Our subsea department builds and runs inspection equipment for a fleet of offshore support vessels. It needs a tethered underwater inspection vehicle with a manipulator skid, and the garage in which the vehicle is lowered to depth. Crews will inspect platform legs and pipelines, collect small samples and do light handling work.

The vehicle must work in dark, silty water, find its way without sight of the bottom, and look at least 50° up, down and to either side. If power fails it must rise slowly. Between dives it stands on open deck, wet with salt, from -20 to +40 °C. Crews have hand tools only, and must reach the electrical protection without removing the main buoyancy.

Each vessel supplies three-phase 3 kV at 800 Hz and optical fibre through a 30 mm armoured umbilical, which also lifts the system. The fleet stocks a neutrally buoyant tether of 25 mm diameter, with a least bend radius of 250 mm.

| Need | Target or limit |
|---|---|
| Systems a year | 20 |
| Working depth | 2,000 m |
| Current held | 1.0 m/s ahead, 0.7 m/s abeam |
| Distance from garage | 150 m |
| Tether recovery | 0.4 m/s; 1.5 kN pull |
| Manipulator | 10 kg at full reach, at least 700 mm; 500 N grip |
| Load on equipment deck | 600 N |
| Added instruments | 30 kgf in water |
| Weight in water, ready to dive | 1 to 10 kgf light |
| Opening the vehicle passes | 1.2 × 1.2 m |
| Space for the system on deck | 1.6 × 2.7 m, 3.0 m high with lifting point |
| Mass in air | 1,600 kg |
| Hoisting | 3 g, with 15° side pull |
| Docked vehicle | held without power in a 1 g surge |
| Electrical load | 15 kW |

**Design reasoning**

**What the current and the depth ask**

Taken as a solid block, the vehicle shows about 0.92 m² ahead and 1.6 m² abeam. With a drag coefficient of 1, that gives ½ × 1,025 × 0.92 × 1.0² = 470 N ahead and 400 N abeam at 0.7 m/s. At 2,000 m the sea presses with 200 bar, so every closed room must either resist that or be filled with oil.

**Six equal thrusters**

Two thrusters fore and aft with one across would give only one unit's thrust abeam. I estimate 340 N for a 210 mm propeller in a nozzle at 1.5 kW, which falls short of 400 N. Four level thrusters at 45° give 4 × 340 × 0.707 = 960 N in both directions, and also yaw. Two upright ones give heave.

Each motor gives 9.5 N m at 1,500 rpm, or 1.5 kW, directly on the shaft. A dry housing would put 200 bar across its shaft seal. I fill it with oil and add a bellows, so two ordinary lip seals bear about 0.3 bar. Each thruster has its own oil, so one failed seal stays one failure.

The acetal saddles are sized for 560 N. At 135 mm from the foot, that pulls 560 × 135 / 58 / 2 = 650 N on each of the two loaded bolts. With its strap off, a thruster comes out while its saddle stays.

**A frame that weighs nothing in water**

Aluminium plate as stiff as 25 mm polypropylene would be about 7 mm thick and weigh some 11 kgf/m² in water. Polypropylene lifts about 3 kgf/m². Side plates, deck, shelves and skid are therefore polypropylene, with aluminium bars where load is concentrated.

The deck's two bars are 60 × 25 mm and span 850 mm. A central 600 N on one of them gives 300 N × 425 mm / 6,250 mm³ = 20 MPa at midspan. The lift bars are 35 mm deep: 530 kg at 3 g bends the pair to about 130 MPa.

The float is a 5 mm polyethylene skin filled with syntactic foam. Its 85 kg core at 420 kg/m³ fills 202 litres and lifts about 122 kgf net. Stainless ballast of 35 kg, or 30.7 kgf in water, comes off as instruments go on.

**One dry room, one oil-filled box**

A dry junction box would carry 272 × 362 mm × 20 N/mm², nearly 2 MN, on its lid. The transformer and fuses therefore lie in pressure-balanced oil, and no part on the fuse board may hold gas.

The control electronics need a dry room, and a tube suits that best. The pod is 240 mm outside and 200 mm inside. At its 202 mm cap seats the hoop stress is 2 × 20 × 120² / (120² − 101²) = 137 MPa, about half the yield of 6061-T6; the screw holes in that wall raise it locally, by how much has to be worked out before release. The caps carry two O-rings each, and a vacuum test port proves them before a dive.

**Eyes and instruments**

Two cameras and a lamp share a pan and tilt head that hangs below the slot between the float's lobes. Three kilograms of optics would ask 3 N m even if held 100 mm off axis; each geared drive gives 10 N m over ±60°. Sonar, Doppler log, compass and depth gauge serve when the cameras see nothing; how well the vehicle finds its way by them is to be tried at sea.

**An arm on short levers**

At full reach the load is 720 mm from the shoulder: 71 N m, plus about 27 for the arm itself. An electric joint would need ten times the camera drive's torque. A 25 mm cylinder at 80 bar pushes 3.9 kN. On its 51 mm lever with the arm level, that is 200 N m against 98. At 45° down it gives 124 against 69.

The elbow lifts by pulling: 3.02 kN × 29 mm = 88 N m against about 44 with the arm straight. Slew has at least 84 N m; holding the load and the arm on a 30° list asks about 56. The jaw piston gives 3.9 / 2 × 21 / 68 = 0.6 kN at each tip. The turret and upper arm are aluminium, the forearm plates and pins stainless, and the three main joints turn in polymer bushes.

**Where the tether goes**

Behind the vehicle, an 820 mm drum and a 540 mm sheave would make the garage over 3.0 m long, against 2.7 m allowed. The drum therefore lies over the bay. Its core is 580 mm across, and sheaves and fairlead keep the 250 mm bend radius. It stores 200 m in three layers.

The motor's 150 N m at 70 rpm passes a 96:21 chain. The drum gets about 620 N m after losses: 1.78 kN on the top layer. The slowest layer runs at 0.48 m/s.

A passive fairlead would leave the vehicle to drag the tether out, and slack turns would loosen on the drum. A driven sheave pulls it out with 90 / 0.2625 = 343 N. Two springs press the pinch roller with 2 × 34 × 9 = 610 N. Both sheaves sit in one swinging arm that follows the level wind, so the tether never runs askew. Their bushes have 0.22 mm of play to stay free at -20 °C.

At peak the winch pulls 3 kN. A 20 mm aluminium beam across the stern takes this into the side plates at about 110 MPa, and spares the junction box.

**Hanging and holding 1.5 tonnes**

At 3 g, 1,500 kg is 44 kN. The 90 × 5 mm lift rail alone would bend to 22 kN × 528 mm / 45,600 mm³ = 255 MPa. That leaves too little for side pull in S355 steel, so four roof braces share the load. The 40 mm lift pin sees about 60 MPa in a straight pull, and an estimated 125 with side pull.

Kerbs centre the vehicle with 10 mm to each side. A self-locking 30 mm bolt then drops ahead of a striker on the vehicle's lift frame. A 1 g surge bends the striker to about 80 MPa, but the bolt to 5.2 kN × 86 mm / 2,650 mm³ = 170 MPa. Annealed stainless bar yields at about 205 MPa, which leaves too little, so the bolt is ordered in strain-hardened bar that yields at 400 or more.

**Making twenty a year**

This volume suits processes that need drilling jigs at most. Plastic plates are routed, round pieces turned, metal plates laser-cut, and arm links milled. Frame tubes are sawn and welded, with vents so that zinc and water reach the inside. Propellers are sintered from nylon powder, which forms their twisted blades directly.

Only the float skin earns a mould. Rotational moulding asks for 2° of draft on its sides, 1° in most wells and generous radii. Motors, cylinders, valves, cameras, connectors and the slip ring are bought.

**Cables, assembly and service**

Each device on the vehicle has its own lead, and most of those to the front are tied to rails and saddles, clear of the propellers. One lead serves the skid. Thruster drivers stop 2.5 s after losing their commands.

Thrusters are filled and the pod is tested on the bench. The pod and rear thrusters go onto the deck, and the side plates follow. The lift frame with the upright thrusters, and the shelves with the junction box, are lowered between them. Then come the front thrusters and the float, and link plates join the skid. The garage's lower frame and winch frame are welded separately, then pinned together. For a fuse, two nuts free a plug in the float; the compensators are uncoupled and ten screws open the hatch.

**Check against the brief**

- **Volume:** met; the processes suit 20 a year.
- **Depth:** to be tested in a pressure chamber.
- **Current:** to be tested; estimated thrust is twice the drag, before tether drag. Square to 1.0 m/s, 150 m of tether adds ½ × 1,025 × 3.75 × 1.0² = 1.9 kN; the vehicle's half exceeds its spare thrust, so the distance it can hold across the current must be calculated first.
- **Distance:** met in tether length, about 190 m after three dead turns and the path through the garage, but not shown across a current of 1.0 m/s.
- **Tether:** bend radius met at 250 mm; speed met at 0.48 m/s; pull 1.78 kN before sheave losses, to be tested.
- **Manipulator:** reach met at 800 mm from the slew axis; lift met at the joints; grip about 600 N before friction, to be tested.
- **Deck load:** met over the bars, at 20 MPa; on the plastic away from them, to be tested.
- **Instruments:** met, 30.7 kgf of removable ballast, close over the 30 asked.
- **Weight in water:** 10.0 kgf light by estimate, right at the limit of 10; to be trimmed in a tank of sea water.
- **Rising without power:** met by estimate with the jaw empty, but not shown with 10 kg of steel in it, which weighs 8.7 kgf in water and stays gripped. With ballast blocks on all six seats at the bow, the vehicle would be only 3 kgf light, and that load would hold it down by 5.7. The four outer seats therefore stay empty, which with their bolts gives 3 + 4 × 1.75 = 10.0 kgf light, and 10.0 − 8.7 = 1.3 with the load, less than a 2% error in the float core's mass. Lifting work is released only once the vehicle has risen in the tank with its power cut, both with the jaw empty and with 10 kg in it. If it stays down, the jaw must open by itself on a power cut, which isn't in the model yet.
- **View:** the head turns ±60° on both axes; how far the float's lobes and the side plates mask the picture is to be tested.
- **Opening:** met, 923 mm wide and 995 high.
- **Deck space:** met, 1.44 × 2.39 m and 2.63 m high.
- **Mass:** the budget is 1,250 kg, but the pieces add up to nearer 1,440. Both are within the limit; to be weighed.
- **Hoisting and surge:** to be proof-tested, after a sum of what the roof braces take off the lift rail.
- **Electrical load:** not shown yet; about 11 kW for the vehicle and 2 for the garage's motors make 13 of the 15, to which the losses in the garage's motors, the transformers and the umbilical must be added.
- **Access to protection:** met; the 300 V fuses lie under the float plug, and the pod, which holds the 24 V fuses, slides out astern once its clamps are eased and its leads are off.
- **Deck temperature and salt:** to be tested; anodising, galvanised and painted steel and zinc anodes guard against the salt.

Some weak spots stay open, and the buyer has yet to say whether crews can work with them. Ten kilograms at full forward reach tips the vehicle about 20° nose-down, since the upright thrusters cannot correct pitch. With the four outer ballast seats empty, it rides somewhat nose-up until it grips its load, and the upright thrusters must hold it down with 98 of their 680 N. Going astern, the front thrusters blow on the camera head. The arm clears that head by only 5 mm at worst, from which the play in its joints must still be taken. The arm has no position sensors, so the pilot steers it by eye. The jaw's crosshead bears the full 3.9 kN at every grip, so its stress at the screw hole must be calculated. The garage hangs about 2° out of level in air.

design.py (build123d, millimetres) builds the pieces and their assembly, and ends with product, the parts list, where each made piece names the folder of its shop programs. Part 1 of 6:

FILE: design.py
"""Inspection ROV with manipulator skid, and its side-entry garage. x is to port, y aft, z up."""
import functools
import math
from collections import defaultdict

from build123d import *


# ---------------------------------------------------------------- vehicle frame
WIDTH, LENGTH, PLATE = 900, 1400, 25
OUTER, INNER, END = WIDTH / 2, WIDTH / 2 - PLATE, LENGTH / 2
SEAM, DECK, SHELF, SIDE_TOP = 215, 275, 690, 875  # skid joint, top of the deck, underside of the shelves, top of the sides
SILL, WINDOW_TOP, PILLAR, EDGE_R = 305, 680, (-35, 20), 4
BAR_W, BAR_Y, BAR_BOLT = 60, (-75, 255), 15  # cross members
BAR_SCREW_X, LIFT_SCREW_X, ANODE_X = 390, 24, 170
LIFT_BAR_H, LIFT_BEAM = 35, (80, BAR_Y[1] - BAR_Y[0] - BAR_W, 30)
NUT_IN, NUT_SEAT = 30, 22  # barrel nuts from a plate's edge, and the depth of their blind seats
DECK_NUTS, FRONT_NUTS, REAR_NUTS, FLOOR_NUTS = (-540, -150, 340, 620), (-630, -400, -160), (380, 640), (-60, 280, 630)
TONGUE_NUT = -400
LINK_Y, LINK_L, LINK_H, LINK_BOLT = (-310, 400), 370, 84, 20
NUT_PLATE_T, KEEPER_SCREW = 10, 24
BALLAST = [(s * x, y) for s in (1, -1) for x, y in ((385, -400), (385, -245), (315, -290))]  # seats; the four outer ones stay empty but for trimming, so that the vehicle rises with 10 kg in its jaw
BALLAST_T = 30
BOW, BOW_WEIGHT = BALLAST[2::3], (80, 160, 30)  # under the deck, on the bolts of the two inner blocks
KEEL, KEEL_WEIGHT, KEEL_BOLT = [(x, 358) for x in (312, 108, -96)], (200, 135, 40), 40
KEEL_BOLTS = [(x + s * KEEL_BOLT, y) for x, y in KEEL for s in (1, -1)]
SLOT, SLOT_MOUTH, SLOT_ROOT = 220, 270, -420
DECK_TIES, SHELF_TIE, TIE_REACH, TIE_H = [(-152, -230), (183, -220), (-130, -385)], (200, -440), 17, 9
CAMERA_TIES = [(-112, -400), (-67, -400)]  # with the last on the deck, they leave the camera head's leads too short to reach a propeller
RAIL_Y, RAIL_SCREW, RAIL_SECTION, RAIL_GAP, RAIL_PITCH = (-150, -255), 130, (28, 3), 12, 14

# ---------------------------------------------------------------- float
FLOAT_Z, FLOAT_TOP, NOSE_Z, NOSE_SLOPE = SHELF + PLATE, 995, 800, 45
BROW_R, FLOAT_CORNER, FLOAT_EDGE, FLOAT_DRAFT = 260, 60, 42, 2
SKIN, SMALL_R, CORE_GAP, INSERT_D = 5, 9, 1.5, 12
FLOAT_PLAY, LINER_WALL, POUR_D = 5, 3, 45  # the play a side takes a moulding that is 1% large
DUCT_D, TUNNEL_W, TUNNEL_TOP, TUNNEL_END = 290, 150, 768, -250
RECESS_X, RECESS_Y, RECESS_D, RECESS_Z = 315, -585, 104, 835
RECESS_SCREW, GUARD_D, GUARD_R, GUARD_Y, GUARD_TOP = 54, 6, 15, -640, 968
GUARD_SEAT, GUARD_BORE = 40, 7  # the play in the skin takes the scatter of the bent hoop
FLOAT_BOLTS = [(s * x, y) for s in (1, -1) for x, y in ((180, -170), (260, 560))]
STUD_SEAT, WASHER_T = (28, 9), 2.5  # the recess in a shelf for a stud's washer and thin nut
NUT_WELL, LIFT_Y, EYE_Z, SHACKLE_WELL = 32, 90, 960, (84, 300)
EYE_T, STRIKER_Y, STRIKER_W, STRIKER_TOP, WEB_T, WEB_TOP = 20, 200, 60, 985, 8, 900

# ---------------------------------------------------------------- thrusters; z runs from the propeller to the tail
PROP_D, PROP_PITCH, BLADES, BLADE_EDGE, NOZZLE_D, NOZZLE_BORE = 210, 200, 4, 0.7, 250, 214
MOTOR_D, SPIGOT_D, STATOR_D, ROTOR_D = 100, 90, 88, 50
HOUSING_Z, STATOR_Z, BULKHEAD_Z, TAIL_Z = (58, 206), (82, 162), (168, 184), 250
STRUTS, STRUT_Z, STRUT_R, PIN_Z, SADDLE_Z, SOCKET_Z = (45, 135, 225, 315), 40, 42, 8, 130, 221
CAP_SCREW_Z, CAP_RING_Z, CAP_SCREWS = (65, 199), (74, 190), (60, 180, 300)
CAP_STEP_D, CAP_STEP = 92, 10.5  # the O-rings pass the screw holes unsqueezed
WAIST_D, TAIL_ANODE, TAIL_PLUG = 97, (14, 16), (14, -16)
SEAL_Z, BEARING_Z, DRIVER_SCREW, PHASE_HOLE = (20, 31), (44, 53, 170), 24, 30
INNER_SEAL_D, BLEED_Z, BLEED_R, BLEED_SEAT = 28, (40, 29), 34, 12  # behind and between the seals; the spot faces of their screws
PHASE_PLUG, DRIVER_PLUG = (4, 6), (-10, -7)
JOURNAL, BEARING_D, BEARING_W, SEAL_D, SEAL_W = 15, 32, 9, 26, 7  # open bearing 6002 with C3 clearance, lip seal 15 x 26 x 7
SHAFT_D = JOURNAL + 0.01  # the inner rings are pressed on, m5; the outer rings slide into their seats
DRIVE_PIN = (5, 28)
THRUSTER_REACH, VECTOR = 135, 45
WASH_D = 240  # the holes under the vertical thrusters
FRONT_THRUSTER, REAR_THRUSTER, LIFT_THRUSTER_X = (335, -275), (335, 500), 225  # the level jets pass through the side windows, and the pod between the rear pair
SADDLE_T, SADDLE_RIM, SLIT, EAR = 30, 14, 2, 24
MOUNT_W, FOOT_W, FOOT_T, FOOT_BOLT, WEB_W = 70, 112, 15, (42, 23), 40  # the thrusters' saddles
STRAP_W, STRAP_T, STRAP_EAR, STRAP_BOLT = 146, 8, 19, (65, 22)

# ---------------------------------------------------------------- camera unit, lamps and sensors
PAN_Y, PAN_TOP, TILT_Z, CAMERA_RANGE = -560, 750, 510, 60
CASE_D, CASE_L, CASE_BORE, CASE_FLOOR, LID_T, LID_PCD, GLAND_Z = 80, 104, 60, 42, 8, 70, 72
HUB_PIN_Z, HUB_DEPTH, GEAR_SCREW, LID_BLEED = -14, 24, 24, -17
OIL_POCKET, OIL_GROOVE = (16, 21.7, CASE_FLOOR - 2), (6, 15, 10)  # the drive case's oil ways: diameter, distance from its axis, floor
CAMERA_X, CLAMP_SCREW, CLAMP_TIE = -92, 145, 53
OPTICS = ((64, 95), (90, 0), (70, -95))  # monochrome camera, colour camera, lamp: diameter, height over the tilt axis
BRACKET_SCREWS = [(x, y) for x in (-40, 40) for y in (-375, -290)]
LAMP_D, LAMP_REACH, DECK_LAMP, SHELF_LAMP = 70, 60, (312, -475), (-265, -555)
LOG, LOG_D, LOG_STAND, LOG_PCD, LOG_HOLE = (30, -230), 240, 85, 206, 186
LOG_FACE, LOG_WINDOW = (225, 245), 410  # its transducers stand under the deck, and their 24 degree beams pass the skid floor
GAUGE, GAUGE_SCREW = (10, -325), 16

# ---------------------------------------------------------------- pod and junction box
POD_D, POD_BORE, POD_SEAT, POD_L, POD_CAP, POD_SPIGOT, POD_PCD = 240, 200, 202, 510, 20, 26, 222
POD_Y, POD_REACH, CRADLE_Y, POD_RINGS = 25, 140, (110, 440), (29, 38)
POD_BOSS = 10  # makes up for the front cap's twelve bores: 130 MPa at 200 bar
FRONT_CAP = POD_CAP + POD_SPIGOT + POD_BOSS
POD_VALVES, PROBE_Z, PROBE_PINS = {"Relief valve": (-78, 0), "Vent plug": (78, 0)}, -89, (0.05, "LEAK", "GND")
POD_SOCKETS = [(x, z) for z in (-18, 18, 54) for x in (-54, -18, 18, 54)]
POD_WAYS = {  # what each socket serves: its current, and the nets of its pins
    "tilt lamp": (1.7, "LAMP1_24V", "LAMP1_DIM"), "mono camera": (0.15, "MONO_24V", "GND", "MONO_P", "MONO_N"),
    "tilt": (0.6, "TILT_24V", "GND", "A", "B"), "deck lamp": (1.7, "LAMP2_24V", "LAMP2_DIM"),
    "shelf lamp": (1.7, "LAMP3_24V", "LAMP3_DIM"), "colour camera": (0.25, "COLOUR_24V", "GND", "COLOUR_P", "COLOUR_N"),
    "pan": (0.6, "PAN_24V", "GND", "A", "B"), "sonar": (0.5, "SONAR_24V", "GND", "SONAR_A", "SONAR_B"),
    "feed": (0.8, "POD_300V", "RETURN", "DRIVE_A", "DRIVE_B"), "fibre": (0,),
    "depth gauge": (0.05, "GAUGE_24V", "GND", "A", "B"), "Doppler log": (0.35, "LOG_24V", "GND", "A", "B")}
MULTIPLEXER_PINS = (0.2, "MUX_24V", "GND", "TX", "RX", "MONO_P", "MONO_N", "COLOUR_P", "COLOUR_N", "SONAR_A", "SONAR_B")
COMPASS_PINS = (0.05, "COMPASS_24V", "GND", "A", "B")
TRAY_Z, TRAY_W, TRAY_L, TRAY_T, TRAY_LEG, TRAY_SCREW = -52, 160, 440, 3, 32, (25, -20)
GUIDE_T, GUIDE_SCREW, TRAY_TIP = 15, 57, 128
SHOE_L, SHOE_W, SHOE_SCREW = 70, 50, 22
CONTROL_BOARD, CONTROL_Y, SPACER = (150, 220), 135, 8
CONTROL_HOLES = [(x, y) for x in (-69, 69) for y in (-104, 0, 104)]
CONVERTER, MULTIPLEXER, COMPASS, MODULE_SCREW, MODULE_H, MODULE_PLUG = (-40, 345), (40, 345), (0, 420), 45, 40, 24
JB_Y, JB, JB_WALL, JB_FLOOR, JB_LID = 485, (300, 390, 100), 14, 12, 12
GASKET_FREE, GASKET = 2, 1.6  # squeezed by 20%
JB_Z = SHELF - JB_LID - GASKET - JB[2]
JB_SCREWS = [(x, y) for x in (-142, 142) for y in (-180, -60, 60, 180)] + [(0, -187), (45, 187)]
JB_HANGERS = [(x, y) for x in (-168, 168) for y in (-150, 150)]
JB_SOCKET_Z, JB_FRONT_X, JB_SIDE_Y, JB_FIBRE_Z, JB_OIL, ANCHOR = 70, (-100, -60, -20, 20, 60, 100), -35, 46, (155, 40), (-70, JB[1] / 2, 62)
JB_LOADS = {"pod": 0.8, "starboard vertical": 5.5, "starboard front": 5.5, "port front": 5.5, "port vertical": 5.5, "skid": 2, "starboard rear": 5.5, "port rear": 5.5}
MONITOR, MONITOR_EARTH, MONITOR_PINS = (-118, 30), (-78, 100), (0.05, "MONITOR_300V", "RETURN", "DRIVE_A", "DRIVE_B")
MONITOR_SCREWS = [(MONITOR[0], MONITOR[1] + s * MODULE_SCREW) for s in (1, -1)]
JB_PINS = {name: (amps, name.upper().replace(" ", "_") + "_300V", "RETURN", "DRIVE_A", "DRIVE_B") for name, amps in JB_LOADS.items()}
FUSE_STUDS = {"+300V": (-60, 45), "RETURN": (-90, 45)}
FUSE_BOARD, FUSE_Y, TRANSFORMER = (250, 130), -95, (35, 60)
FUSE_HOLES = [(x, y) for x in (-119, 0, 119) for y in (-59, 59)]
HATCH, HATCH_RIM, HATCH_T = (222, 104), 18, 8
HATCH_SCREWS = [(x, y) for x in (-120, -40, 40, 120) for y in (-61, 61)] + [(-120, 0), (120, 0)]
JB_PLUGS, JB_EARTH = {"Fill valve": (105, 162), "Oil plug": (-105, 162)}, (-118, 100)
JB_ANODE, JB_BOND, POD_BOND = (60, 40), (45, 165), (45, 70)
ANCHOR_NECK, ANCHOR_NOSE, ANCHOR_PCD, ANCHOR_TIP, ANCHOR_PLATE = 30, 10, 62, 108, 12
INLET_BOSS, INLET_D, INLET_PCD, INLET_FLANGE = 24, 40, 51, 6  # the tether's socket
STERN_T, STERN_Z, STERN_H, STERN_BLOCK, STERN_BOLT = 20, 635, 80, (30, 50), 25  # the tether beam and its end blocks
ANCHOR_SEAT = END + STERN_T - JB_Y - ANCHOR[1]
STERN_NUTS, STERN_ANODE = [ANCHOR[0] + s * 40 for s in (1, -1)], (250, STERN_Z)
STERN_SCREWS = [(END - STERN_BLOCK[1] + 15, STERN_Z + s * STERN_BOLT) for s in (1, -1)]
PLUG_Y, FLOAT_PLUG, PLUG_PLAY = JB_Y + FUSE_Y, (388, 160), 5  # the block of the float that lifts out over the hatch
PLUG_STUDS = [(s * 166, PLUG_Y) for s in (1, -1)]
COMP_D, COMP_REACH, COMP = 100, 75, (352, 325)

# ---------------------------------------------------------------- skid and arm
SKID_NOSE, FLOOR_Z, TRAY_NOSE = -815, 30, -870
BOX, BOX_AT, BOX_T, BOX_R, BOX_SCREW = (350, 400, 160), (222, -652), 6, 50, (110, 140)
PUMP_Y, PUMP_X, BLADDER_X, VALVE_Y, VALVE_SCREW = 330, (-260, -130), 200, 140, (50, 100)
SKID_FLOAT, SKID_FLOAT_AT, SKID_FLOAT_BOLT = (340, 220, 150), (195, 555), 100
SLEW, HEADING, SHOULDER_ANGLE, ELBOW_ANGLE = (-360, -745), -5, 24, -46
SHOULDER, UPPER_ARM, FOREARM, HAND = (80, 110), 350, 250, 120
BASE_SQUARE, BASE_Z, TURRET_Z, BASE_EAR, BASE_BACK, TURRET_ROOF = 80, 100, (38, 150), 16, 15, 19
PIN, BUSH_D, ARM_T, ARM_R, FORK, CHEEK, LUG = 12, 14, 40, 17, 42.4, 8, 15
SLEW_STUD, SLEW_ANCHOR, SLEW_Z = (45, 18), (-256, -517), TURRET_Z[1] + FORK / 2
YOKE_X, YOKE_FLOOR, YOKE_TOP = (32, 66), 4, TURRET_Z[1] + FORK + 14
SPINE_T, SPINE_BOLTS = 15, [(y, z) for y in (-650, -310, -60) for z in (62, 145)]
SPINE_X, SPINE_ANODE = SPINE_T - INNER, (-130, 105)
SHOULDER_ROD, SHOULDER_LUG, ELBOW_LUG, HEEL = (81, 59), (245, -56), (105, 62), (-43, 35)
CLEVIS, ROD_EYE, PORT_X, PORT_Z = 42, 39.6, (40, 145), 28  # the cylinders' ends and hose nipples
RAM_BORE, RAM_CHAMBER = 25, (30, 150)
ARM_RANGES = {"slew": (HEADING - 90, HEADING), "shoulder": (-45, 45), "elbow": (-120, 0)}  # the strokes' ends keep the arm ahead of the camera head, however that is turned
WRIST_SCREWS, WRIST_FLANGE, JAW_HEAD, JAW_SCREW = (102, 124), 204, 249, 17
FINGER_PIVOT, FINGER_LEVER, CROSSHEAD, FINGER_T, JAW_STROKE = (302, 9), (6, 21), (283, 30), 12, 13
ROD_END = CROSSHEAD[0] - 12
CROSSHEAD_NOSE = 10  # ahead of its pins
JAW_LINK = FINGER_PIVOT[0] + FINGER_LEVER[0] - CROSSHEAD[0]
VALVE_PORTS = [(x, z) for x in (-56, -28, 0, 28, 56) for z in (55, 85)]
VALVE_INLET, PUMP_WAYS, PUMP_PORTS = (10, 75), [(y, COMP_REACH) for y in (10, -20, -50)], (35, 65, 95)
ARM_RIBS, SKID_TIE, WRIST_PORTS = (65, 215), (-410, 85), [(y, z) for y in (6, -6) for z in (-44, -56)]

# ---------------------------------------------------------------- garage; y runs from its entrance
GARAGE_AT, GARAGE_TURN, GARAGE_TOP = (602, 1860), -7.5, 2255
POST_X, POST_Y = 630, (50, 2270)
LOWER, UPPER, LIGHT, LEG = (100, 4, 8), (90, 5, 10), (90, 4, 8), (80, 5, 10)  # square tubes: side, wall, corner
POST_TOP, LEG_FOOT, PIN_HOLES, PIN_HOLE = 1810, 1520, (1640, 1775, 1910, 2045), 24
RAIL_Z, FLOOR_RAIL_Y, TOP_Z = 90, (250, 1100, 1850), GARAGE_TOP - UPPER[0] / 2
HOIST_Y = 1082  # over the centre of the weight in water, so that the bay lies level for docking
GUARD, GUARD_Z, TRIM_FLOAT, TRIM_X, TRIM_STUD = (50, 3, 6), (1100, 1740), (560, 90), 285, 170  # the rails behind the sheaves, and the floats between them
GUARD_RAIL_Y, TRIM_STUDS = POST_Y[1] + 17, [a * TRIM_X + b * TRIM_STUD for a in (1, -1) for b in (1, -1)]
ROOF_Z, BEAM_Y, MOTOR_Y, SHEAVE_BEAM_Y = 1255, (260, 1780), 1254, 1567
BRACE_X, GUSSET, GUSSET_OUT = (500, 70), (230, 150), 25
SLEEVE, VENT_IN = (14, 20), 50  # bore and diameter; the vents from a tube's ends
FENDER_D, FENDER_WALL, FENDER_Z, CUFF, COLLAR_T, FENDER_BOLT_Z = 180, 8, (10, 1620), 60, 10, 716
LINTEL, THRESHOLD = (280, 106, 1362, 1200), (140, 50, 80, 1156)  # diameter, y, z, length; the sill lies 10 under the runners
NOTCH, COPE_GAP = (108, 146), 0.2
RUNNER_X, RUNNER_EDGES, BOARD_T, BOARD_Y, BOARD_BOLTS = 400, (330, 575), 20, (150, POST_Y[1] - 55), (420, 1240, 2000)
RUNNER_Y, BEAM_BOLTS = (BOARD_Y[0], FLOOR_RAIL_Y[-1] + 50), (420, 1140, 1700)
BAY_FLOOR, BAY_PLAY, BAY_RISE = RAIL_Z + LOWER[0] / 2 + BOARD_T, 10, 15  # the docked vehicle's play to each side and upward
BAY_ROOF = BAY_FLOOR + FLOAT_TOP + BAY_RISE
KERB, STRIP_X, STRIP_W, ROOF_ANODE = (30, 80), 230, 40, -150
BUMPER_Z, POST_ANODE_Z, COVER_Y, COVER_Z, COVER_BOLT_Z = 620, 230, (170, 1610), (1560, 1990), (1880, 1950)
DRUM, DRUM_W, CORE_D, CORE_T, FLANGE_D, FLANGE_T, WOUND_D, TETHER_D = (520, 1735), 850, 580, 5, 820, 12, 720, 25
DRUM_ANCHOR, CORE_SLOT, CORE_SLOT_W, DRUM_WINDOWS, DRUM_ANODE = (235, DRUM_W / 2 - 45), (18, 58), 28, (140, 380), (0, -250)
STUB_D, HUB_L, HUB_PCD, BLOCK_T, BLOCK_H, BLOCK_BOLT, BLOCK_IN, SLIP_SCREW, SLIP_OUTLET = 50, 50, 92, 50, 60, 70, 12, (40, 32), 19
CHAIN_PITCH, ROLLER, WHEEL_T, BIG_TEETH, SMALL_TEETH = 25.4, 15.9, 12, 96, 21  # chain ISO 606 16B-1
CHAIN_X = DRUM_W / 2 + FLANGE_T + HUB_L
MOTOR_Z, MOTOR_PLATE, MOTOR_FEET, MOTOR_BOLTS, CONTROL_BOLTS, TAKE_UP = 1422, 12, (-440, -350), (-550, -290), (170, 370), (-6, 22)
WIND_Y, SCREW_Z, GUIDE_Z, GUIDE_BAR, WIND_LEAD, WIND_BOLT, SHIM_T, SHIMS = 1444, 1700, 1840, (60, 5), 21, 145, 3, 3
WIND_TRAVEL = WIND_LEAD * (DRUM_W / TETHER_D - 1) / 2  # the swing arm makes one tether's width of each lead
SLIDER_D, SLIDER_FLANGE, SLIDER_L, SLIDER_BOLT, CARRIAGE_BOLT = 76, 132, GUIDE_Z - SCREW_Z, 37, 27
PEG_BLOCK, PEG_BOLT, SLOT_BLOCK_T = (30, 60), 20, 50
PEG_Y = WIND_Y + SLIDER_FLANGE / 2 + 2 + PEG_BLOCK[0] / 2
HANGER_Y = (DRUM[0] + BLOCK_H + UPPER[0] / 2, WIND_Y + BLOCK_H + SHIMS * SHIM_T + UPPER[0] / 2)
BEND_R = 10 * TETHER_D  # the least for the tether's fibre: sheaves, fairlead and drum all keep it
SHEAVE_D, SHEAVE_W, SHEAVE_GAP, LINING_W, LINING_T, SHEAVE_R, CHEEK_T = 2 * BEND_R + 40, 50, 52, 36, 8, BEND_R + TETHER_D / 2, 10
AXLE, SHEAVE_HUB, HUB_FLANGE, HUB_SCREWS, RIM_BOLTS, RIM_SINK, SHEAVE_PCD = 30, 60, (120, 10), 96, 450, 9, 100
BUSH_PLAY = 0.22  # the sheaves' bushes still run free on deck at -20 C
SHEAVE_X, SHEAVE_Y, NIP = ANCHOR[0], 1927, round(BAY_FLOOR + BAY_RISE / 2 + JB_Z + ANCHOR[2])  # in line with the docked vehicle's anchor
ROLLER_D, SLIDE, PINCH_TRAVEL = 70, (32, 20, -42), (-3, 5)  # the slide's width, top and foot
SPRING_WIRE, SPRING_D, SPRING_COILS, SPRING_FREE, SPRING_L = 4, 25, 7, 65, 56  # 34 N/mm: the pair presses with 610 N
DRIVE_SHEAVE, WIND_SHEAVE, PINCH = (SHEAVE_Y, NIP + SHEAVE_R), (SHEAVE_Y, 1840), (SHEAVE_Y, NIP - (TETHER_D + ROLLER_D) / 2)
FAIRLEAD_D, FAIRLEAD_RIM, FAIRLEAD_SEAT, FAIRLEAD_TAIL, FAIRLEAD_BOLT, FLARE, THROAT, LIP = 120, 140, 80, (90, 50), (28, 29), 30, 30, 10
FAIRLEAD_JOURNAL = FAIRLEAD_D - 1.5  # the play takes the raw bore of the sleeve, its zinc and the swelling of acetal
DOCK_Y, BUFFER_W, LATCH_D, LATCH_GUIDE, LATCH_STROKE, LATCH_SCREW = 1552, 120, 30, 45, 110, 34  # the docked vehicle's tray lies 22 inside the post fenders
BUFFER_X, SWITCH_BACK, SWITCH_PROUD, SWITCH_SCREWS = INNER + PLATE / 2, 12, 4, [(-28, 30), (28, 30)]  # the dock switch's case and plunger from the buffer's face
LATCH_Y = DOCK_Y - END + STRIKER_Y - 5 - LATCH_D / 2
LUG_Z, LUG_T, LUG_GAP, LIFT_PIN, SOCKET_D, SOCKET_BORE, SOCKET_SEAM, CORE_EXIT = 2335, 20, 94, 40, 90, 70, 120, 60
SOCKET_FLOOR, SOCKET_STEP, SOCKET_MOUTH, OUTLET_R, OUTLET_SEAT = (22, 46), 34, 72, 42.5, 28  # the floor under the splice; the outlet's spot face
FLOOR_SCREWS, FLOOR_SCREW_Z, FLOOR_RING_Z, FLOOR_BLEED = (90, 210, 330), (SOCKET_FLOOR[0] + SOCKET_STEP) / 2, 41, (0, -24)
ROOF_TIE, COVER_TIES, HANGER_TIE, LATCH_TIE, FAIRLEAD_TIES = 380, [(1172, 1930), (1172, 1620), (DRUM[0] - TIE_REACH, 1600)], 1400, 390, (0, -340, 420)

X, Y, Z = Vector(1, 0, 0), Vector(0, 1, 0), Vector(0, 0, 1)
CUT, SIDES = Mode.SUBTRACT, (1, -1)
EDGE_BREAK = 0.3  # on the cut edges of metal pieces that are too large to tumble
PITCH = {3: 0.5, 4: 0.7, 5: 0.8, 6: 1, 8: 1.25, 10: 1.5, 12: 1.75, 16: 2, 20: 2.5}
CLEAR = {3: 3.4, 4: 4.5, 5: 5.5, 6: 6.6, 8: 9, 10: 11, 12: 13.5, 16: 17.5, 20: 22}
ALU, SHEET_ALU, STAINLESS, STEEL, ACETAL = "aluminium 6061-T6", "aluminium 5052-H32", "stainless steel 316", "structural steel S355", "acetal (POM)"
PALE, FENDER, WHITE, YELLOW, BLACK, NAVY, BLUE = (c + " plastic" for c in ("#cfcfc4", "#b4b8a8", "#e4eaf2", "#f7b90f", "#121315", "#16283f", "#1c4a8c"))
ANODISED, GREY, BRIGHT = "black anodised", "#939ba3 paint", "stainless steel"

# ================================================================ features
PIECES, MAKERS, NOTED = {}, {}, {}


def piece(name, entry):
    """Lists a piece, and keeps with its shape its holes, threads, turned profile and undrilled blank."""
    def listed(make):
        @functools.cache
        @functools.wraps(make)
        def build():
            NOTED.update(holes=[], threads=[], profile=None, blank=None)
            shape = make()
            vars(shape).update(NOTED, entry=entry, title=name, blank=NOTED["blank"] or shape.solids()[0])
            return shape
        PIECES[name], MAKERS[name] = entry, build
        return build
    return listed


def made(name, material, finish):
    return piece(name, {"folder": name.lower().replace(" ", "_"), "material": material, "finish": finish})


def bought(name, what, finish=BRIGHT, grams=None, material=None):
    return piece(name, {k: v for k, v in dict(bought=what, finish=finish, grams=grams, material=material).items() if v})


def at(point=(0, 0, 0), z=Z, x=None):
    """The place whose own z and x point as given."""
    z = Vector(z).normalized()
    x = Vector(x) if x is not None else Y if abs(z.X) > 0.99 else X - z * z.X
    return Location(Plane(Vector(point), x_dir=x, z_dir=z))


def polar(r, angle, z=0):
    return Vector(r * math.cos(math.radians(angle)), r * math.sin(math.radians(angle)), z)


def ring_of(d, count, z=0, start=0):
    return [polar(d / 2, start + 360 * k / count, z) for k in range(count)]


def level(spots, z):
    return [(x, y, z) for x, y in spots]


def four(x, y, centre=(0, 0)):
    return [(centre[0] + a * x, centre[1] + b * y) for a in SIDES for b in SIDES]


def both_sides(points):
    """Half an outline, completed by its mirror image in x."""
    return [*points, *((-p[0], *p[1:]) for p in reversed(points))]


def outline(points):
    """A sketch through corners (u, v) or (u, v, radius)."""
    turn = sum(a[0] * b[1] - b[0] * a[1] for a, b in zip(points, [*points[1:], points[0]]))
    with BuildSketch() as sketch:
        Polygon(*[tuple(p[:2]) for p in (points if turn > 0 else points[::-1])], align=None)
        for u, v, r in (p for p in points if len(p) > 2):
            fillet(sketch.vertices().sort_by_distance((u, v, 0))[0], r)
    return sketch.sketch


def oblong(w, h, r=0, centre=(0, 0)):
    with BuildSketch() as sketch, Locations(centre):
        RectangleRounded(w, h, r) if r else Rectangle(w, h)
    return sketch.sketch


def discs(d, *centres):
    with BuildSketch() as sketch, Locations(*(centres or [(0, 0)])):
        Circle(d / 2)
    return sketch.sketch


def belt(a, ra, b, rb):
    """Two circles and what lies between their common tangents."""
    a, b = Vector(a), Vector(b)
    way, spread = math.degrees(math.atan2((b - a).Y, (b - a).X)), math.degrees(math.acos((ra - rb) / (b - a).length))
    with BuildSketch() as sketch:
        with BuildLine():
            first = ThreePointArc(*(a + polar(ra, way + t) for t in (spread, 180, -spread)))
            second = ThreePointArc(*(b + polar(rb, way + t) for t in (-spread, 0, spread)))
            Line(first @ 1, second @ 0)
            Line(second @ 1, first @ 0)
        make_face()
    return sketch.sketch


def pad(sketch, low, high, plane=Plane.XY, mode=Mode.ADD):
    """Extrudes a sketch from low to high above a plane."""
    extrude(plane.offset(low) * sketch, amount=high - low, dir=plane.z_dir, mode=mode)


def turned(points):
    """Revolves corners (radius, z) or (radius, z, corner radius) about z."""
    NOTED["profile"] = outline(points)
    revolve(Plane.XZ * NOTED["profile"], Axis.Z)


def sleeve(bore, d, low, high, edge=0):
    ends = [(d / 2 - edge, low), (d / 2, low + edge), (d / 2, high - edge), (d / 2 - edge, high)] if edge else [(d / 2, low), (d / 2, high)]
    turned([(bore / 2, low), *ends, (bore / 2, high)])


def groove(r, z, cord):
    """The corners of an O-ring's groove in a spigot, with z rising."""
    depth, half = 0.8 * cord, 0.7 * cord
    return [(r, z - half), (r - depth, z - half), (r - depth, z + half), (r, z + half)]


def thread(d, start, end, pitch=None, male=True):
    NOTED["threads"].append({"male": male, "d": d, "pitch": pitch or PITCH[d], "from": list(Vector(start)), "to": list(Vector(end))})


def drill(d, spots, depth, along=-Z, blind=False, sink=0, ream=False, pitch=0):
    """Holes from spots on a face. A blind one ends in the drill's point; under a thread the core hole goes two pitches deeper."""
    core, deep = (d - pitch, depth + 2 * pitch) if blind else (d, depth)
    mouth = [(sink / 2, 0), (d / 2, (sink - d) / 2)] if sink else [(d / 2, 0)]
    foot = [(core / 2, depth), (core / 2, deep)] if blind and pitch else []
    section = Plane.XZ * outline([(0, 0), *mouth, (d / 2, depth), *foot, (0, deep + 0.3 * core * blind)])
    tool = Solid.revolve(section.face(), 360, Axis.Z)
    NOTED["blank"] = NOTED["blank"] or solids()[0]
    add([at(spot, along) * tool for spot in spots], mode=CUT)
    for spot in spots:
        NOTED["holes"].append(dict(at=Vector(spot), along=Vector(along).normalized(), d=d, depth=depth, blind=blind, sink=sink, ream=ream, pitch=pitch))
        if pitch:
            thread(d, spot, Vector(spot) + Vector(along).normalized() * depth, pitch, male=False)


def tap(d, spots, depth, along=-Z, blind=True, pitch=None):
    drill(d, spots, depth, along, blind, pitch=pitch or PITCH[d])


def clear(d, spots, depth, along=-Z, sunk=False):
    """Clearance holes for screws of size d; sunk for the heads of ISO 10642."""
    drill(CLEAR[d], spots, depth, along, sink=2.24 * d * sunk)


def barrel_holes(spots, stern=()):
    """Blind seats for barrel nuts in a plate, at (side, y) and at x along its stern, with their bolt holes from its edges."""
    drill(20.2, [*((s * (INNER - NUT_IN), y, PLATE) for s, y in spots), *((x, END - NUT_IN, PLATE) for x in stern)], NUT_SEAT)
    for side in SIDES:
        drill(CLEAR[10], [(s * INNER, y, PLATE / 2) for s, y in spots if s == side], 50, X * -side, blind=True)
    if stern:
        drill(CLEAR[10], [(x, END, PLATE / 2) for x in stern], 50, -Y, blind=True)


def stud_holes(spots):
    """Through a shelf, from a recess for the nut that keeps the stud in it."""
    drill(STUD_SEAT[0], level(spots, PLATE), STUD_SEAT[1])
    clear(12, level(spots, PLATE), PLATE)


def hexagon(flats):
    with BuildSketch() as sketch:
        RegularPolygon(flats / 2, 6, major_radius=False)
    return sketch.sketch


# ================================================================ standard parts
KINDS = {"Cap screw": "ISO4762", "Sunk screw": "ISO10642", "Hex bolt": "ISO4017", "Button screw": "ISO7380", "Lock nut": "ISO7040", "Thin nut": "ISO4035", "Washer": "ISO7089", "Set screw": "ISO4026", "Stud": "ROD"}
CAP_HEAD = {3: 5.5, 4: 7, 5: 8.5, 6: 10, 8: 13, 10: 16, 12: 18}
KEY = {3: 2.5, 4: 3, 5: 4, 6: 5, 8: 6, 10: 8, 12: 10}
HEX = {6: (10, 4, 5.2, 7), 8: (13, 5.3, 6.8, 9.2), 10: (16, 6.4, 8.4, 11.4), 12: (18, 7.5, 10.8, 14.4), 16: (24, 10, 14.8, 19.6), 20: (30, 12.5, 18, 24)}  # flats, head, nut, nut with insert


def make_fastener(kind, d, length=0):
    with BuildPart() as p:
        if kind == "Lock nut":
            pad(hexagon(HEX[d][0]), 0, HEX[d][2])
            pad(discs(0.9 * HEX[d][0]), 0, HEX[d][3])
            pad(discs(d), 0, HEX[d][3], mode=CUT)
        elif kind == "Thin nut":
            pad(hexagon(HEX[d][0]), 0, d / 2)
            pad(discs(d), 0, d / 2, mode=CUT)
        elif kind == "Washer":
            sleeve(d + 1, 2 * d, 0, WASHER_T)
        elif kind == "Sunk screw":
            turned([(0, -length), (d / 2, -length), (d / 2, -0.62 * d), (1.12 * d, 0), (0, 0)])
            pad(hexagon(0.6 * d), -0.4 * d, 0, mode=CUT)
        else:
            pad(discs(d), -length, 0)
        if kind == "Cap screw":
            pad(discs(CAP_HEAD[d]), 0, d)
            pad(hexagon(KEY[d]), 0.45 * d, d, mode=CUT)
        elif kind == "Button screw":
            turned([(0, 0), (0.875 * d, 0), (0.875 * d, 0.1 * d), (0.7 * d, 0.35 * d), (0.4 * d, 0.55 * d), (0, 0.55 * d)])
            pad(hexagon(0.6 * d), 0.2 * d, d, mode=CUT)
        elif kind == "Hex bolt":
            pad(hexagon(HEX[d][0]), 0, HEX[d][1])
        elif kind == "Set screw":
            pad(hexagon(d / 2), -d / 2, 0, mode=CUT)
    return p.part


def plain_ring(bore, d, length, edge=0):
    with BuildPart() as p:
        sleeve(bore, d, 0, length, edge)
    return p.part


def o_ring(bore, cord):
    with BuildPart() as p:
        Torus((bore + cord) / 2, cord / 2)
    return p.part


@bought("Bearing inner ring", "BEARING 6002")
def make_bearing_inner_ring():
    return plain_ring(JOURNAL, 20.4, BEARING_W)


@bought("Bearing outer ring", "BEARING 6002")
def make_bearing_outer_ring():
    return plain_ring(21, BEARING_D, BEARING_W, 0.3)


def lip_seal(d):
    """Its lip faces the oil, toward z."""
    with BuildPart() as p:
        turned([(9, 0), (d / 2 + 0.1, 0), (d / 2 + 0.1, SEAL_W), (d / 2 - 1.5, SEAL_W), (d / 2 - 1.5, 2), (10, 2), (9, 6), (JOURNAL / 2, 6), (JOURNAL / 2, 4.5)])
    return p.part


@bought("Lip seal", "radial shaft seal 15x26x7", "black rubber", 5, "rubber NBR")
def make_lip_seal():
    return lip_seal(SEAL_D)


@bought("Inner lip seal", "radial shaft seal 15x28x7", "black rubber", 6, "rubber NBR")
def make_inner_lip_seal():
    return lip_seal(INNER_SEAL_D)


@bought("Thruster ring", "ORING 86x2.5", "black rubber", material="rubber NBR")
def make_thruster_ring():
    return o_ring(86, 2.5)


@bought("Case ring", "ORING 56x2.5", "black rubber", material="rubber NBR")
def make_case_ring():
    return o_ring(56, 2.5)


@bought("Socket ring", "ORING 66x2.5", "black rubber", material="rubber NBR")
def make_socket_ring():
    return o_ring(66, 2.5)


@bought("Pod ring", "ORING 198x2.5", "black rubber", material="rubber NBR")
def make_pod_ring():
    return o_ring(198, 2.5)


def spring_pin(d, length):
    return plain_ring(0, d + 0.04, length, d / 10)


@bought("Drive pin", "coiled spring pin ISO 8748 5 x 28, stainless", material=STAINLESS)
def make_drive_pin():
    return spring_pin(*DRIVE_PIN)


@bought("Finger pin", "coiled spring pin ISO 8748 6 x 24, stainless", material=STAINLESS)
def make_finger_pin():
    return spring_pin(6, 24)


@bought("Link pin", "coiled spring pin ISO 8748 6 x 20, stainless", material=STAINLESS)
def make_link_pin():
    return spring_pin(6, 20)


@bought("Sensor magnet", "MAGNET 6x3")
def make_sensor_magnet():  # magnetised across, for the driver's angle sensor
    return plain_ring(0, 6, 3)


@bought("Barrel nut", "slotted cross dowel nut M10, 20 x 22, A4", material=STAINLESS)
def make_barrel_nut():
    with BuildPart() as p:
        sleeve(0, 20, PLATE - NUT_SEAT, PLATE, 0.5)
        pad(oblong(20, 2.5), PLATE - 2.5, PLATE, mode=CUT)  # a blade turns its thread toward the bolt
        tap(10, [(10, 0, PLATE / 2)], 20, -X, blind=False)
    return p.part


@bought("Wide washer", "wide washer ISO 7094 M12, A4", material=STAINLESS)
def make_wide_washer():
    return plain_ring(13.5, 44, 4)


@bought("Large washer", "large washer ISO 7093 M8, A4", material=STAINLESS)
def make_large_washer():
    return plain_ring(8.4, 24, 2)


@bought("Small washer", "wide washer ISO 7094 M5, A4", material=STAINLESS)
def make_small_washer():
    return plain_ring(5.5, 18, 2)


def bulkhead(d, pitch, flats, nose, bore=0, top=14):
    """A fitting that screws into a wall: thread below z = 0, hexagon and nose above."""
    with BuildPart() as p:
        pad(discs(d), -10, 0)
        pad(hexagon(flats), 0, 5)
        pad(discs(nose), 5, top)
        if bore:
            pad(discs(bore), -10, top, mode=CUT)
        thread(d, (0, 0, 0), (0, 0, -10), pitch)
    return p.part


@bought("Power socket", "subsea bulkhead socket, 4 pins and earthed shell, 630 V 16 A, 300 bar, M16x1.5", grams=45, material=STAINLESS)
def make_power_socket():
    return bulkhead(16, 1.5, 19, 16)


@bought("Signal socket", "subsea bulkhead socket, 4 pins, 320 V 4 A, 300 bar, M12x1.5", grams=25, material=STAINLESS)
def make_signal_socket():
    return bulkhead(12, 1.5, 17, 14)


@bought("Fibre socket", "subsea bulkhead socket, single-mode fibre, 300 bar, M12x1.5", grams=25, material=STAINLESS)
def make_fibre_socket():
    return bulkhead(12, 1.5, 17, 13)


@bought("Cable gland", "subsea cable gland M12x1.5 for 6 mm cable", grams=18, material=STAINLESS)
def make_cable_gland():
    return bulkhead(12, 1.5, 16, 14, 6)


@bought("Oil nipple", "quick coupling M12x1.5 for 8 mm hose, both halves self-sealing", grams=35, material=STAINLESS)
def make_oil_nipple():  # parted before the box is opened, so that its compensator keeps its charge
    return bulkhead(12, 1.5, 17, 15, 4)


@bought("Fill valve", "oil fill coupling M12x1.5 with check valve, O-ring and cap", grams=28, material=STAINLESS)
def make_fill_valve():  # a hand pump drives the air out at the bleed hole and, with that shut, charges the compensator against its spring
    return bulkhead(12, 1.5, 16, 12, top=10)


@bought("Relief valve", "subsea pressure relief valve M12x1.5, opens outward at 0.7 bar, 300 bar", grams=30, material=STAINLESS)
def make_relief_valve():
    return bulkhead(12, 1.5, 17, 15, top=18)


@bought("Vent plug", "subsea vacuum test port M12x1.5 with vent plug and two O-rings, 300 bar", grams=28, material=STAINLESS)
def make_vent_plug():  # the pod is proved at 0.5 bar absolute before a dive, and vented here before it is opened
    return bulkhead(12, 1.5, 17, 12, top=16)


@bought("Oil plug", "drain plug M12x1.5 with O-ring", grams=22, material=STAINLESS)
def make_oil_plug():
    return bulkhead(12, 1.5, 16, 8)


def bellows(d, top):
    """Its spring keeps the oil of one drive a little above the sea's pressure."""
    stem = bulkhead(12, 1.5, 16, 14, 4)
    with BuildPart() as p:
        add(stem)
        sleeve(0, d, 7, top, 2)
    return p.part


@bought("Drive bellows", "screw-in bellows compensator 8 ml, M12x1.5", ANODISED, 35)
def make_drive_bellows():
    return bellows(26, 28)


@bought("Thruster bellows", "screw-in bellows compensator 30 ml, M12x1.5", ANODISED, 95)
def make_thruster_bellows():  # charged to 20 ml through the fill valve: 200 bar and 40 K ask 18 of it
    return bellows(40, 50)


@bought("Bleed screw", "bleed screw M5 x 6 with O-ring under its head, A4", material=STAINLESS)
def make_bleed_screw():
    screw = make_fastener("Cap screw", 5, 6)
    with BuildPart() as p:
        add(screw)
        thread(5, (0, 0, 0), (0, 0, -6))
    return p.part


# ================================================================ vehicle frame
def thruster_place(kind, side):
    """A thruster's place, with its own x toward the saddle's foot."""
    if kind == "front":
        return at((side * FRONT_THRUSTER[0], FRONT_THRUSTER[1], SHELF - THRUSTER_REACH), polar(1, -90 - side * VECTOR), Z)
    if kind == "rear":
        return at((side * REAR_THRUSTER[0], REAR_THRUSTER[1], DECK + THRUSTER_REACH), polar(1, 90 + side * VECTOR), -Z)
    return at((side * LIFT_THRUSTER_X, LIFT_Y, FLOAT_Z - MOUNT_W / 2 + SADDLE_Z), -Z, Y)


def spot(place, point):
    return (place * Pos(Vector(point))).position


def heading(place, way):
    return spot(place, way) - place.position


SADDLES = {  # bore, axis to foot, half the distance of the foot's screws
    "Bottle saddle": (COMP_D, COMP_REACH, 36), "Lamp saddle": (LAMP_D, LAMP_REACH, 24), "Pod cradle": (POD_D, POD_REACH, 75)}
THRUSTER_SADDLES = {(kind, s): thruster_place(kind, s) * Pos(0, 0, SADDLE_Z) for kind in ("front", "rear", "vertical") for s in SIDES}
CRADLES = [at((0, y, DECK + POD_REACH), Y, -Z) for y in CRADLE_Y]
LAMP_SADDLES = [at((*DECK_LAMP, DECK + LAMP_REACH), Y, -Z), at((*SHELF_LAMP, SHELF - LAMP_REACH), Y, Z)]
COMP_SADDLES = [at((s * COMP[0], COMP[1], SHELF - COMP_REACH), Y, Z) for s in SIDES]
SKID_SADDLES = [at((x, PUMP_Y, FLOOR_Z + COMP_REACH), -X, -Z) for x in (*PUMP_X, BLADDER_X)]


def feet(saddle, *places):
    """Where the screws of saddles meet the face that they stand on."""
    if saddle == "Thruster saddle":
        return [spot(place, (THRUSTER_REACH, *q)) for place in places for q in four(*FOOT_BOLT)]
    _, reach, half = SADDLES[saddle]
    return [spot(place, (reach, s * half, 0)) for place in places for s in SIDES]


def plan(points):
    return [(p.X, p.Y) for p in points]


@made("Side plate", "PP", PALE)
def make_side_plate():
    """Drawn flat: x is the vehicle's y, and y its z. Both faces are countersunk, so that it serves either side."""
    with BuildPart() as p:
        pad(outline([(-595, SEAM), (-END, 450, 400), (-END, 725, 120), (-530, SIDE_TOP, 220), (END, SIDE_TOP, 70), (END, 330, 150), (650, SEAM)]), 0, PLATE)
        pad(outline([(-565, SILL, 40), (-635, 470, 300), (-635, WINDOW_TOP, 20), (PILLAR[0], WINDOW_TOP, 30), (PILLAR[0], 470, 150), (50, SILL, 50)]), 0, PLATE, mode=CUT)
        pad(outline([(170, SILL, 70), (PILLAR[1], 500, 150), (PILLAR[1], WINDOW_TOP, 30), (635, WINDOW_TOP, 30), (635, SILL, 90)]), 0, PLATE, mode=CUT)
        fillet(p.edges().filter_by(Plane.XY), EDGE_R)
        clear(10, level(SIDE_BOLTS, PLATE), PLATE, sunk=True)
        clear(10, level(SIDE_BOLTS, 0), PLATE, Z, sunk=True)
        clear(12, [(y, SEAM + LINK_BOLT, PLATE) for y in LINK_Y], PLATE)
    return p.part


BAR_Z = (DECK - 2 * PLATE, SHELF)
BAR_BOLTS = [[(y + s * BAR_BOLT, z + PLATE / 2) for y in BAR_Y for s in SIDES] for z in BAR_Z]
SIDE_BOLTS = [*BAR_BOLTS[0], *BAR_BOLTS[1], *((y, DECK - PLATE / 2) for y in DECK_NUTS), *((y, SHELF + PLATE / 2) for y in FRONT_NUTS + REAR_NUTS), *STERN_SCREWS]


@made("Deck", "PP", PALE)
def make_deck():
    with BuildPart() as p:
        pad(outline(both_sides([(195, -405, 40), (255, -570, 30), (INNER, -590), (INNER, 660)])), 0, PLATE)
        pad(discs(LOG_HOLE, LOG), 0, PLATE, mode=CUT)
        pad(discs(WASH_D, *[(s * LIFT_THRUSTER_X, LIFT_Y) for s in SIDES]), 0, PLATE, mode=CUT)
        barrel_holes([(s, y) for s in SIDES for y in DECK_NUTS])
        clear(8, [(s * BAR_SCREW_X, y, PLATE) for s in SIDES for y in BAR_Y], PLATE, sunk=True)
        saddles = feet("Pod cradle", *CRADLES) + feet("Lamp saddle", LAMP_SADDLES[0]) + feet("Thruster saddle", *(THRUSTER_SADDLES["rear", s] for s in SIDES))
        clear(8, level(plan(saddles), 0), PLATE, Z, sunk=True)
        clear(6, [Vector(LOG) + q for q in ring_of(LOG_PCD, 3, PLATE, 30)], PLATE)
        clear(10, level(BALLAST + KEEL_BOLTS, PLATE), PLATE)
        tap(5, level(DECK_TIES, PLATE), 14)
    return p.part


@made("Front shelf", "PP", PALE)
def make_front_shelf():
    with BuildPart() as p:
        pad(outline(both_sides([(SLOT / 2, SLOT_ROOT, 40), (SLOT_MOUTH / 2, -END, 40), (INNER, -END), (INNER, BAR_Y[0] - BAR_W / 2 - 1)])), 0, PLATE)
        barrel_holes([(s, y) for s in SIDES for y in FRONT_NUTS])
        saddles = feet("Lamp saddle", LAMP_SADDLES[1]) + feet("Thruster saddle", *(THRUSTER_SADDLES["front", s] for s in SIDES))
        clear(8, level(plan(saddles), PLATE), PLATE, sunk=True)
        clear(8, level(BRACKET_SCREWS, PLATE), PLATE)
        clear(6, [(GAUGE[0], GAUGE[1] + s * GAUGE_SCREW, PLATE) for s in SIDES], PLATE, sunk=True)
        clear(20, [(RECESS_X, RECESS_Y, PLATE)], PLATE)
        stud_holes(FLOAT_BOLTS[::2])
        tap(5, level([SHELF_TIE, *CAMERA_TIES, *((s * RAIL_SCREW, y) for s in SIDES for y in RAIL_Y)], 0), 16, Z)
    return p.part


@made("Rear shelf", "PP", PALE)
def make_rear_shelf():
    with BuildPart() as p:
        pad(outline(both_sides([(INNER, BAR_Y[1] + BAR_W / 2 + 1), (INNER, END)])), 0, PLATE)
        pad(hatch_plan(4, (0, JB_Y + FUSE_Y)), 0, PLATE, mode=CUT)
        barrel_holes([(s, y) for s in SIDES for y in REAR_NUTS], STERN_NUTS)
        clear(8, level(plan(feet("Bottle saddle", *COMP_SADDLES)) + [(x, JB_Y + y) for x, y in JB_HANGERS], PLATE), PLATE, sunk=True)
        stud_holes(FLOAT_BOLTS[1::2] + PLUG_STUDS)
    return p.part


def cross_bar(height):
    """With its top on z = PLATE."""
    pad(oblong(2 * INNER, BAR_W), PLATE - height, PLATE)
    for side in SIDES:
        tap(10, [(side * INNER, s * BAR_BOLT, PLATE / 2) for s in SIDES], 24, X * -side)
    tap(8, [(s * ANODE_X, 0, PLATE - height) for s in SIDES], 18, Z)


@made("Cross member", ALU, ANODISED)
def make_cross_member():
    with BuildPart() as p:
        cross_bar(PLATE)
        tap(8, [(s * BAR_SCREW_X, 0, PLATE) for s in SIDES], PLATE, blind=False)
    return p.part


VERTICAL_FEET = feet("Thruster saddle", *(THRUSTER_SADDLES["vertical", s] for s in SIDES))
SADDLE_BLOCK, BLOCK_SCREW = MOUNT_W - LIFT_BAR_H, 20
BLOCK_Y = BAR_Y[1] + (SADDLE_BLOCK - BAR_W) / 2
BLOCK_SCREWS = [(a * LIFT_THRUSTER_X + b * BLOCK_SCREW, BLOCK_Y) for a in SIDES for b in SIDES]


@made("Saddle block", ALU, ANODISED)
def make_saddle_block():  # deepens the lift bar to the width of a vertical thruster's saddle
    with BuildPart() as p:
        pad(oblong(FOOT_W, SADDLE_BLOCK), 0, SADDLE_BLOCK)
        clear(8, [(s * BLOCK_SCREW, 0, SADDLE_BLOCK) for s in SIDES], SADDLE_BLOCK)
        tap(8, [(s * FOOT_BOLT[0], -SADDLE_BLOCK / 2, MOUNT_W / 2 - FOOT_BOLT[1]) for s in SIDES], 20, Y)
    return p.part


@made("Lift bar", ALU, ANODISED)
def make_lift_bar():  # 530 kg lifted at 3 g bend the pair to 130 MPa
    with BuildPart() as p:
        cross_bar(LIFT_BAR_H)
        clear(12, [(s * LIFT_SCREW_X, BAR_W / 2, PLATE - LIFT_BAR_H / 2) for s in SIDES], BAR_W, -Y, sunk=True)
        tap(8, [(q.X, -BAR_W / 2, q.Z - SHELF) for q in VERTICAL_FEET if q.Z > SHELF], 20, Y)
        tap(8, [(x, y - BAR_Y[1], PLATE - LIFT_BAR_H) for x, y in BLOCK_SCREWS], 17, Z)
    return p.part


@made("Lift beam", STAINLESS, BRIGHT)
def make_lift_beam():
    w, l, h = LIFT_BEAM
    with BuildPart() as p:
        pad(oblong(w, l), -h / 2, h / 2)
        for end in SIDES:
            tap(12, [(s * LIFT_SCREW_X, end * l / 2, 0) for s in SIDES], 24, Y * -end)
    return p.part


LIFT_Z = FLOAT_Z - LIFT_BAR_H / 2
BEAM_TOP = LIFT_Z + LIFT_BEAM[2] / 2


@made("Lift eye", STAINLESS, BRIGHT)
def make_lift_eye():
    with BuildPart() as p:
        pad(outline(both_sides([(33, BEAM_TOP), (33, EYE_Z + 30, 30)])), 0, EYE_T)
        pad(discs(26, (0, EYE_Z)), 0, EYE_T, mode=CUT)
    return p.part

@made("Latch striker", STAINLESS, BRIGHT)
def make_latch_striker():  # the garage's bolt drops ahead of it; a 1 g surge gives 80 MPa
    with BuildPart() as p:
        pad(outline(both_sides([(STRIKER_W / 2, BEAM_TOP), (STRIKER_W / 2, STRIKER_TOP, 8)])), 0, EYE_T)
    return p.part


@made("Striker web", STAINLESS, BRIGHT)
def make_striker_web():
    with BuildPart() as p:
        pad(outline([(LIFT_Y + EYE_T / 2, BEAM_TOP), (STRIKER_Y, BEAM_TOP), (STRIKER_Y, WEB_TOP), (LIFT_Y + EYE_T / 2, WEB_TOP)]), -WEB_T / 2, WEB_T / 2)
    return p.part


@made("Link plate", STAINLESS, "#55595a paint")
def make_link_plate():
    with BuildPart() as p:
        pad(oblong(LINK_L, LINK_H, 28), 0, 4)
        for s in SIDES:
            pad(oblong(LINK_L / 2 - 34, LINK_H - 24, 18, (s * (LINK_L / 4 + 3), 0)), 0, 4, mode=CUT)
        clear(12, [(0, s * LINK_BOLT, 4) for s in SIDES], 4)
    return p.part


@made("Nut plate", STAINLESS, BRIGHT)
def make_nut_plate():  # stays on the skid's side, so that the link plate's bolts are worked from outside
    with BuildPart() as p:
        pad(outline(both_sides([(KEEPER_SCREW + 10, -LINK_BOLT - 14, 6), (KEEPER_SCREW + 10, -LINK_BOLT + 8, 6), (15, LINK_BOLT + 14, 6)])), 0, NUT_PLATE_T)
        tap(12, [(0, s * LINK_BOLT, NUT_PLATE_T) for s in SIDES], NUT_PLATE_T, blind=False)
        clear(6, [(s * KEEPER_SCREW, -LINK_BOLT, NUT_PLATE_T) for s in SIDES], NUT_PLATE_T, sunk=True)
    return p.part


STERN_BOLTS = four(INNER - STERN_BLOCK[0] / 2, STERN_BOLT, (0, STERN_Z))
SHELF_BOLTS = [(x, SHELF + PLATE / 2) for x in STERN_NUTS]


def anchor_seat(centre, bore, thick):
    """The holes for a tether anchor's neck and flange."""
    drill(bore, [(*centre, thick)], thick)
    tap(8, [Vector(centre) + q for q in ring_of(ANCHOR_PCD, 4, thick, 45)], thick, blind=False)


@made("Tether beam", ALU, ANODISED)
def make_tether_beam():  # leads the winch's 3 kN into shelf and side plates, above the rear jets and the pod's way out; 110 MPa even without the shelf
    low, high, x = STERN_Z - STERN_H / 2, STERN_Z + STERN_H / 2, ANCHOR[0]
    with BuildPart() as p:
        pad(outline([(-INNER, low, 6), (INNER, low, 6), (INNER, high, 6), (x + 170, high, 60), (x + 60, FLOAT_Z + 5, 20), (x - 60, FLOAT_Z + 5, 20), (x - 170, high, 60), (-INNER, high, 6)]), 0, STERN_T)
        clear(10, level(STERN_BOLTS + SHELF_BOLTS, STERN_T), STERN_T)
        anchor_seat((x, JB_Z + ANCHOR[2]), INLET_D + 2, STERN_T)
        tap(8, [(*STERN_ANODE, STERN_T)], STERN_T, blind=False)
    return p.part


@made("Beam block", ALU, ANODISED)
def make_beam_block():  # joins the tether beam to a side plate; the beam's face is y = 0
    w, l = STERN_BLOCK
    with BuildPart() as p:
        pad(oblong(w, l, 0, (0, -l / 2)), -STERN_H / 2, STERN_H / 2)
        tap(10, [(w / 2, y - END, z - STERN_Z) for y, z in STERN_SCREWS], w, -X, blind=False)
        tap(10, [(0, 0, s * STERN_BOLT) for s in SIDES], 22.5, -Y)
    return p.part


@bought("Ballast", "stainless steel trim weight 140 x 60 x 30", "#5c6068 paint", 1940, STAINLESS)
def make_ballast():
    with BuildPart() as p:
        pad(oblong(60, 140, 10), 0, BALLAST_T)
        chamfer(p.edges().group_by(Axis.Z)[-1], 4)
        clear(10, [(0, 0, BALLAST_T)], BALLAST_T)
    return p.part


def plate_weight(size, bolts):
    """These trim the vehicle 10 kgf light in sea water, and come off as payload goes on."""
    w, l, t = size
    with BuildPart() as p:
        pad(oblong(w, l, 15), 0, t)
        clear(10, level(bolts, t), t)
    return p.part


@bought("Keel weight", "stainless steel trim weight 200 x 135 x 40", "#5c6068 paint", 8460, STAINLESS)
def make_keel_weight():
    return plate_weight(KEEL_WEIGHT, [(s * KEEL_BOLT, 0) for s in SIDES])


@bought("Bow weight", "stainless steel trim weight 160 x 80 x 30", "#5c6068 paint", 2980, STAINLESS)
def make_bow_weight():
    return plate_weight(BOW_WEIGHT, [(0, 0)])


@bought("Anode", "zinc disc anode 50 x 20", "zinc", material="zinc")
def make_anode():
    return plain_ring(CLEAR[8], 50, 20, 3)


@bought("Button anode", "zinc button anode 22 x 10", "zinc", material="zinc")
def make_button_anode():
    return plain_ring(CLEAR[5], 22, 10, 1)


def saddle(name):
    """A slit collar round z, with its foot toward x and a pinch screw across the slit."""
    bore, reach, half = SADDLES[name]
    r, t = bore / 2, SADDLE_T / 2
    with BuildPart() as p:
        with BuildSketch(Plane.XY.offset(-t)) as shape:
            Circle(r + SADDLE_RIM)
            with Locations((reach / 2, 0)):
                Rectangle(reach, 2 * half + 22)
            with Locations((-r - 6, 0)):
                Rectangle(52, 2 * EAR)
            fillet([v for v in shape.vertices() if abs(math.hypot(v.X, v.Y) - r - SADDLE_RIM) < 0.01], 6)
            Circle(r, mode=CUT)
            with Locations((-r - 10, 0)):
                Rectangle(60, SLIT, mode=CUT)
        extrude(amount=SADDLE_T)
        clear(6, [(-r - 23, EAR, 0)], EAR - SLIT / 2, -Y)
        tap(6, [(-r - 23, -EAR, 0)], EAR - SLIT / 2, Y, blind=False)
        tap(8, [(reach, s * half, 0) for s in SIDES], 22, -X)
    return p.part


def half_collar(back):
    """Lies in a thruster's waist, round z; back is half of its outline behind the ears."""
    ear = [(STRAP_W / 2, SLIT / 2), (STRAP_W / 2, STRAP_EAR, 2)]
    pad(outline([(v, u, *r) for u, v, *r in both_sides([*ear, *back])]), -MOUNT_W / 2, MOUNT_W / 2)
    pad(discs(WAIST_D), -MOUNT_W / 2, MOUNT_W / 2, mode=CUT)
    clear(6, [(STRAP_EAR, *q) for q in four(*STRAP_BOLT)], STRAP_EAR - SLIT / 2, -X)


@made("Thruster saddle", ACETAL, BLACK)
def make_thruster_saddle():  # 560 N of thrust pull 650 N on each of two through bolts: 3.5 MPa under their heads
    sole = THRUSTER_REACH - FOOT_T
    with BuildPart() as p:
        half_collar([(WAIST_D / 2 + 6, STRAP_EAR, 9), (44, 42, 30), (WEB_W / 2, 64, 30), (WEB_W / 2, sole, 9), (FOOT_W / 2, sole), (FOOT_W / 2, THRUSTER_REACH)])
        clear(8, [(THRUSTER_REACH, *q) for q in four(*FOOT_BOLT)], FOOT_T, -X)
    return p.part


@made("Thruster strap", ACETAL, BLACK)
def make_thruster_strap():  # with it off, a thruster comes out and its saddle stays
    with BuildPart() as p:
        half_collar([(WAIST_D / 2 + 6, STRAP_EAR, 9), (36, WAIST_D / 2 + STRAP_T, 50)])
    return p.part


@made("Bottle saddle", ACETAL, BLACK)
def make_bottle_saddle():
    return saddle("Bottle saddle")


@made("Lamp saddle", ACETAL, BLACK)
def make_lamp_saddle():
    return saddle("Lamp saddle")


@made("Pod cradle", ACETAL, BLACK)
def make_pod_cradle():  # with both pinch screws eased and its leads off, the pod slides out astern
    return saddle("Pod cradle")


# ================================================================ float
SLOPE = at((-RECESS_X, RECESS_Y, NOSE_Z + (RECESS_Y + END) * math.tan(math.radians(NOSE_SLOPE))), Z.rotate(Axis.X, NOSE_SLOPE))
BROW = Pos(-RECESS_X, (FLOAT_TOP - NOSE_Z) / math.tan(math.radians(NOSE_SLOPE)) + BROW_R * math.tan(math.radians(NOSE_SLOPE / 2)) - END, FLOAT_TOP - BROW_R)
RECESS_SCREWS = [face * Pos(s * RECESS_SCREW, 0) for s in SIDES for face in (SLOPE * Pos(0, -64), BROW * Rot(30, 0, 0) * Pos(0, 0, BROW_R))]
GUARD_HOLES = [Vector(RECESS_X + s * RECESS_SCREW, GUARD_Y, NOSE_Z + (GUARD_Y + END) * math.tan(math.radians(NOSE_SLOPE)) + GUARD_D) for s in SIDES]
POUR_HOLE = (0, 580, FLOAT_Z)
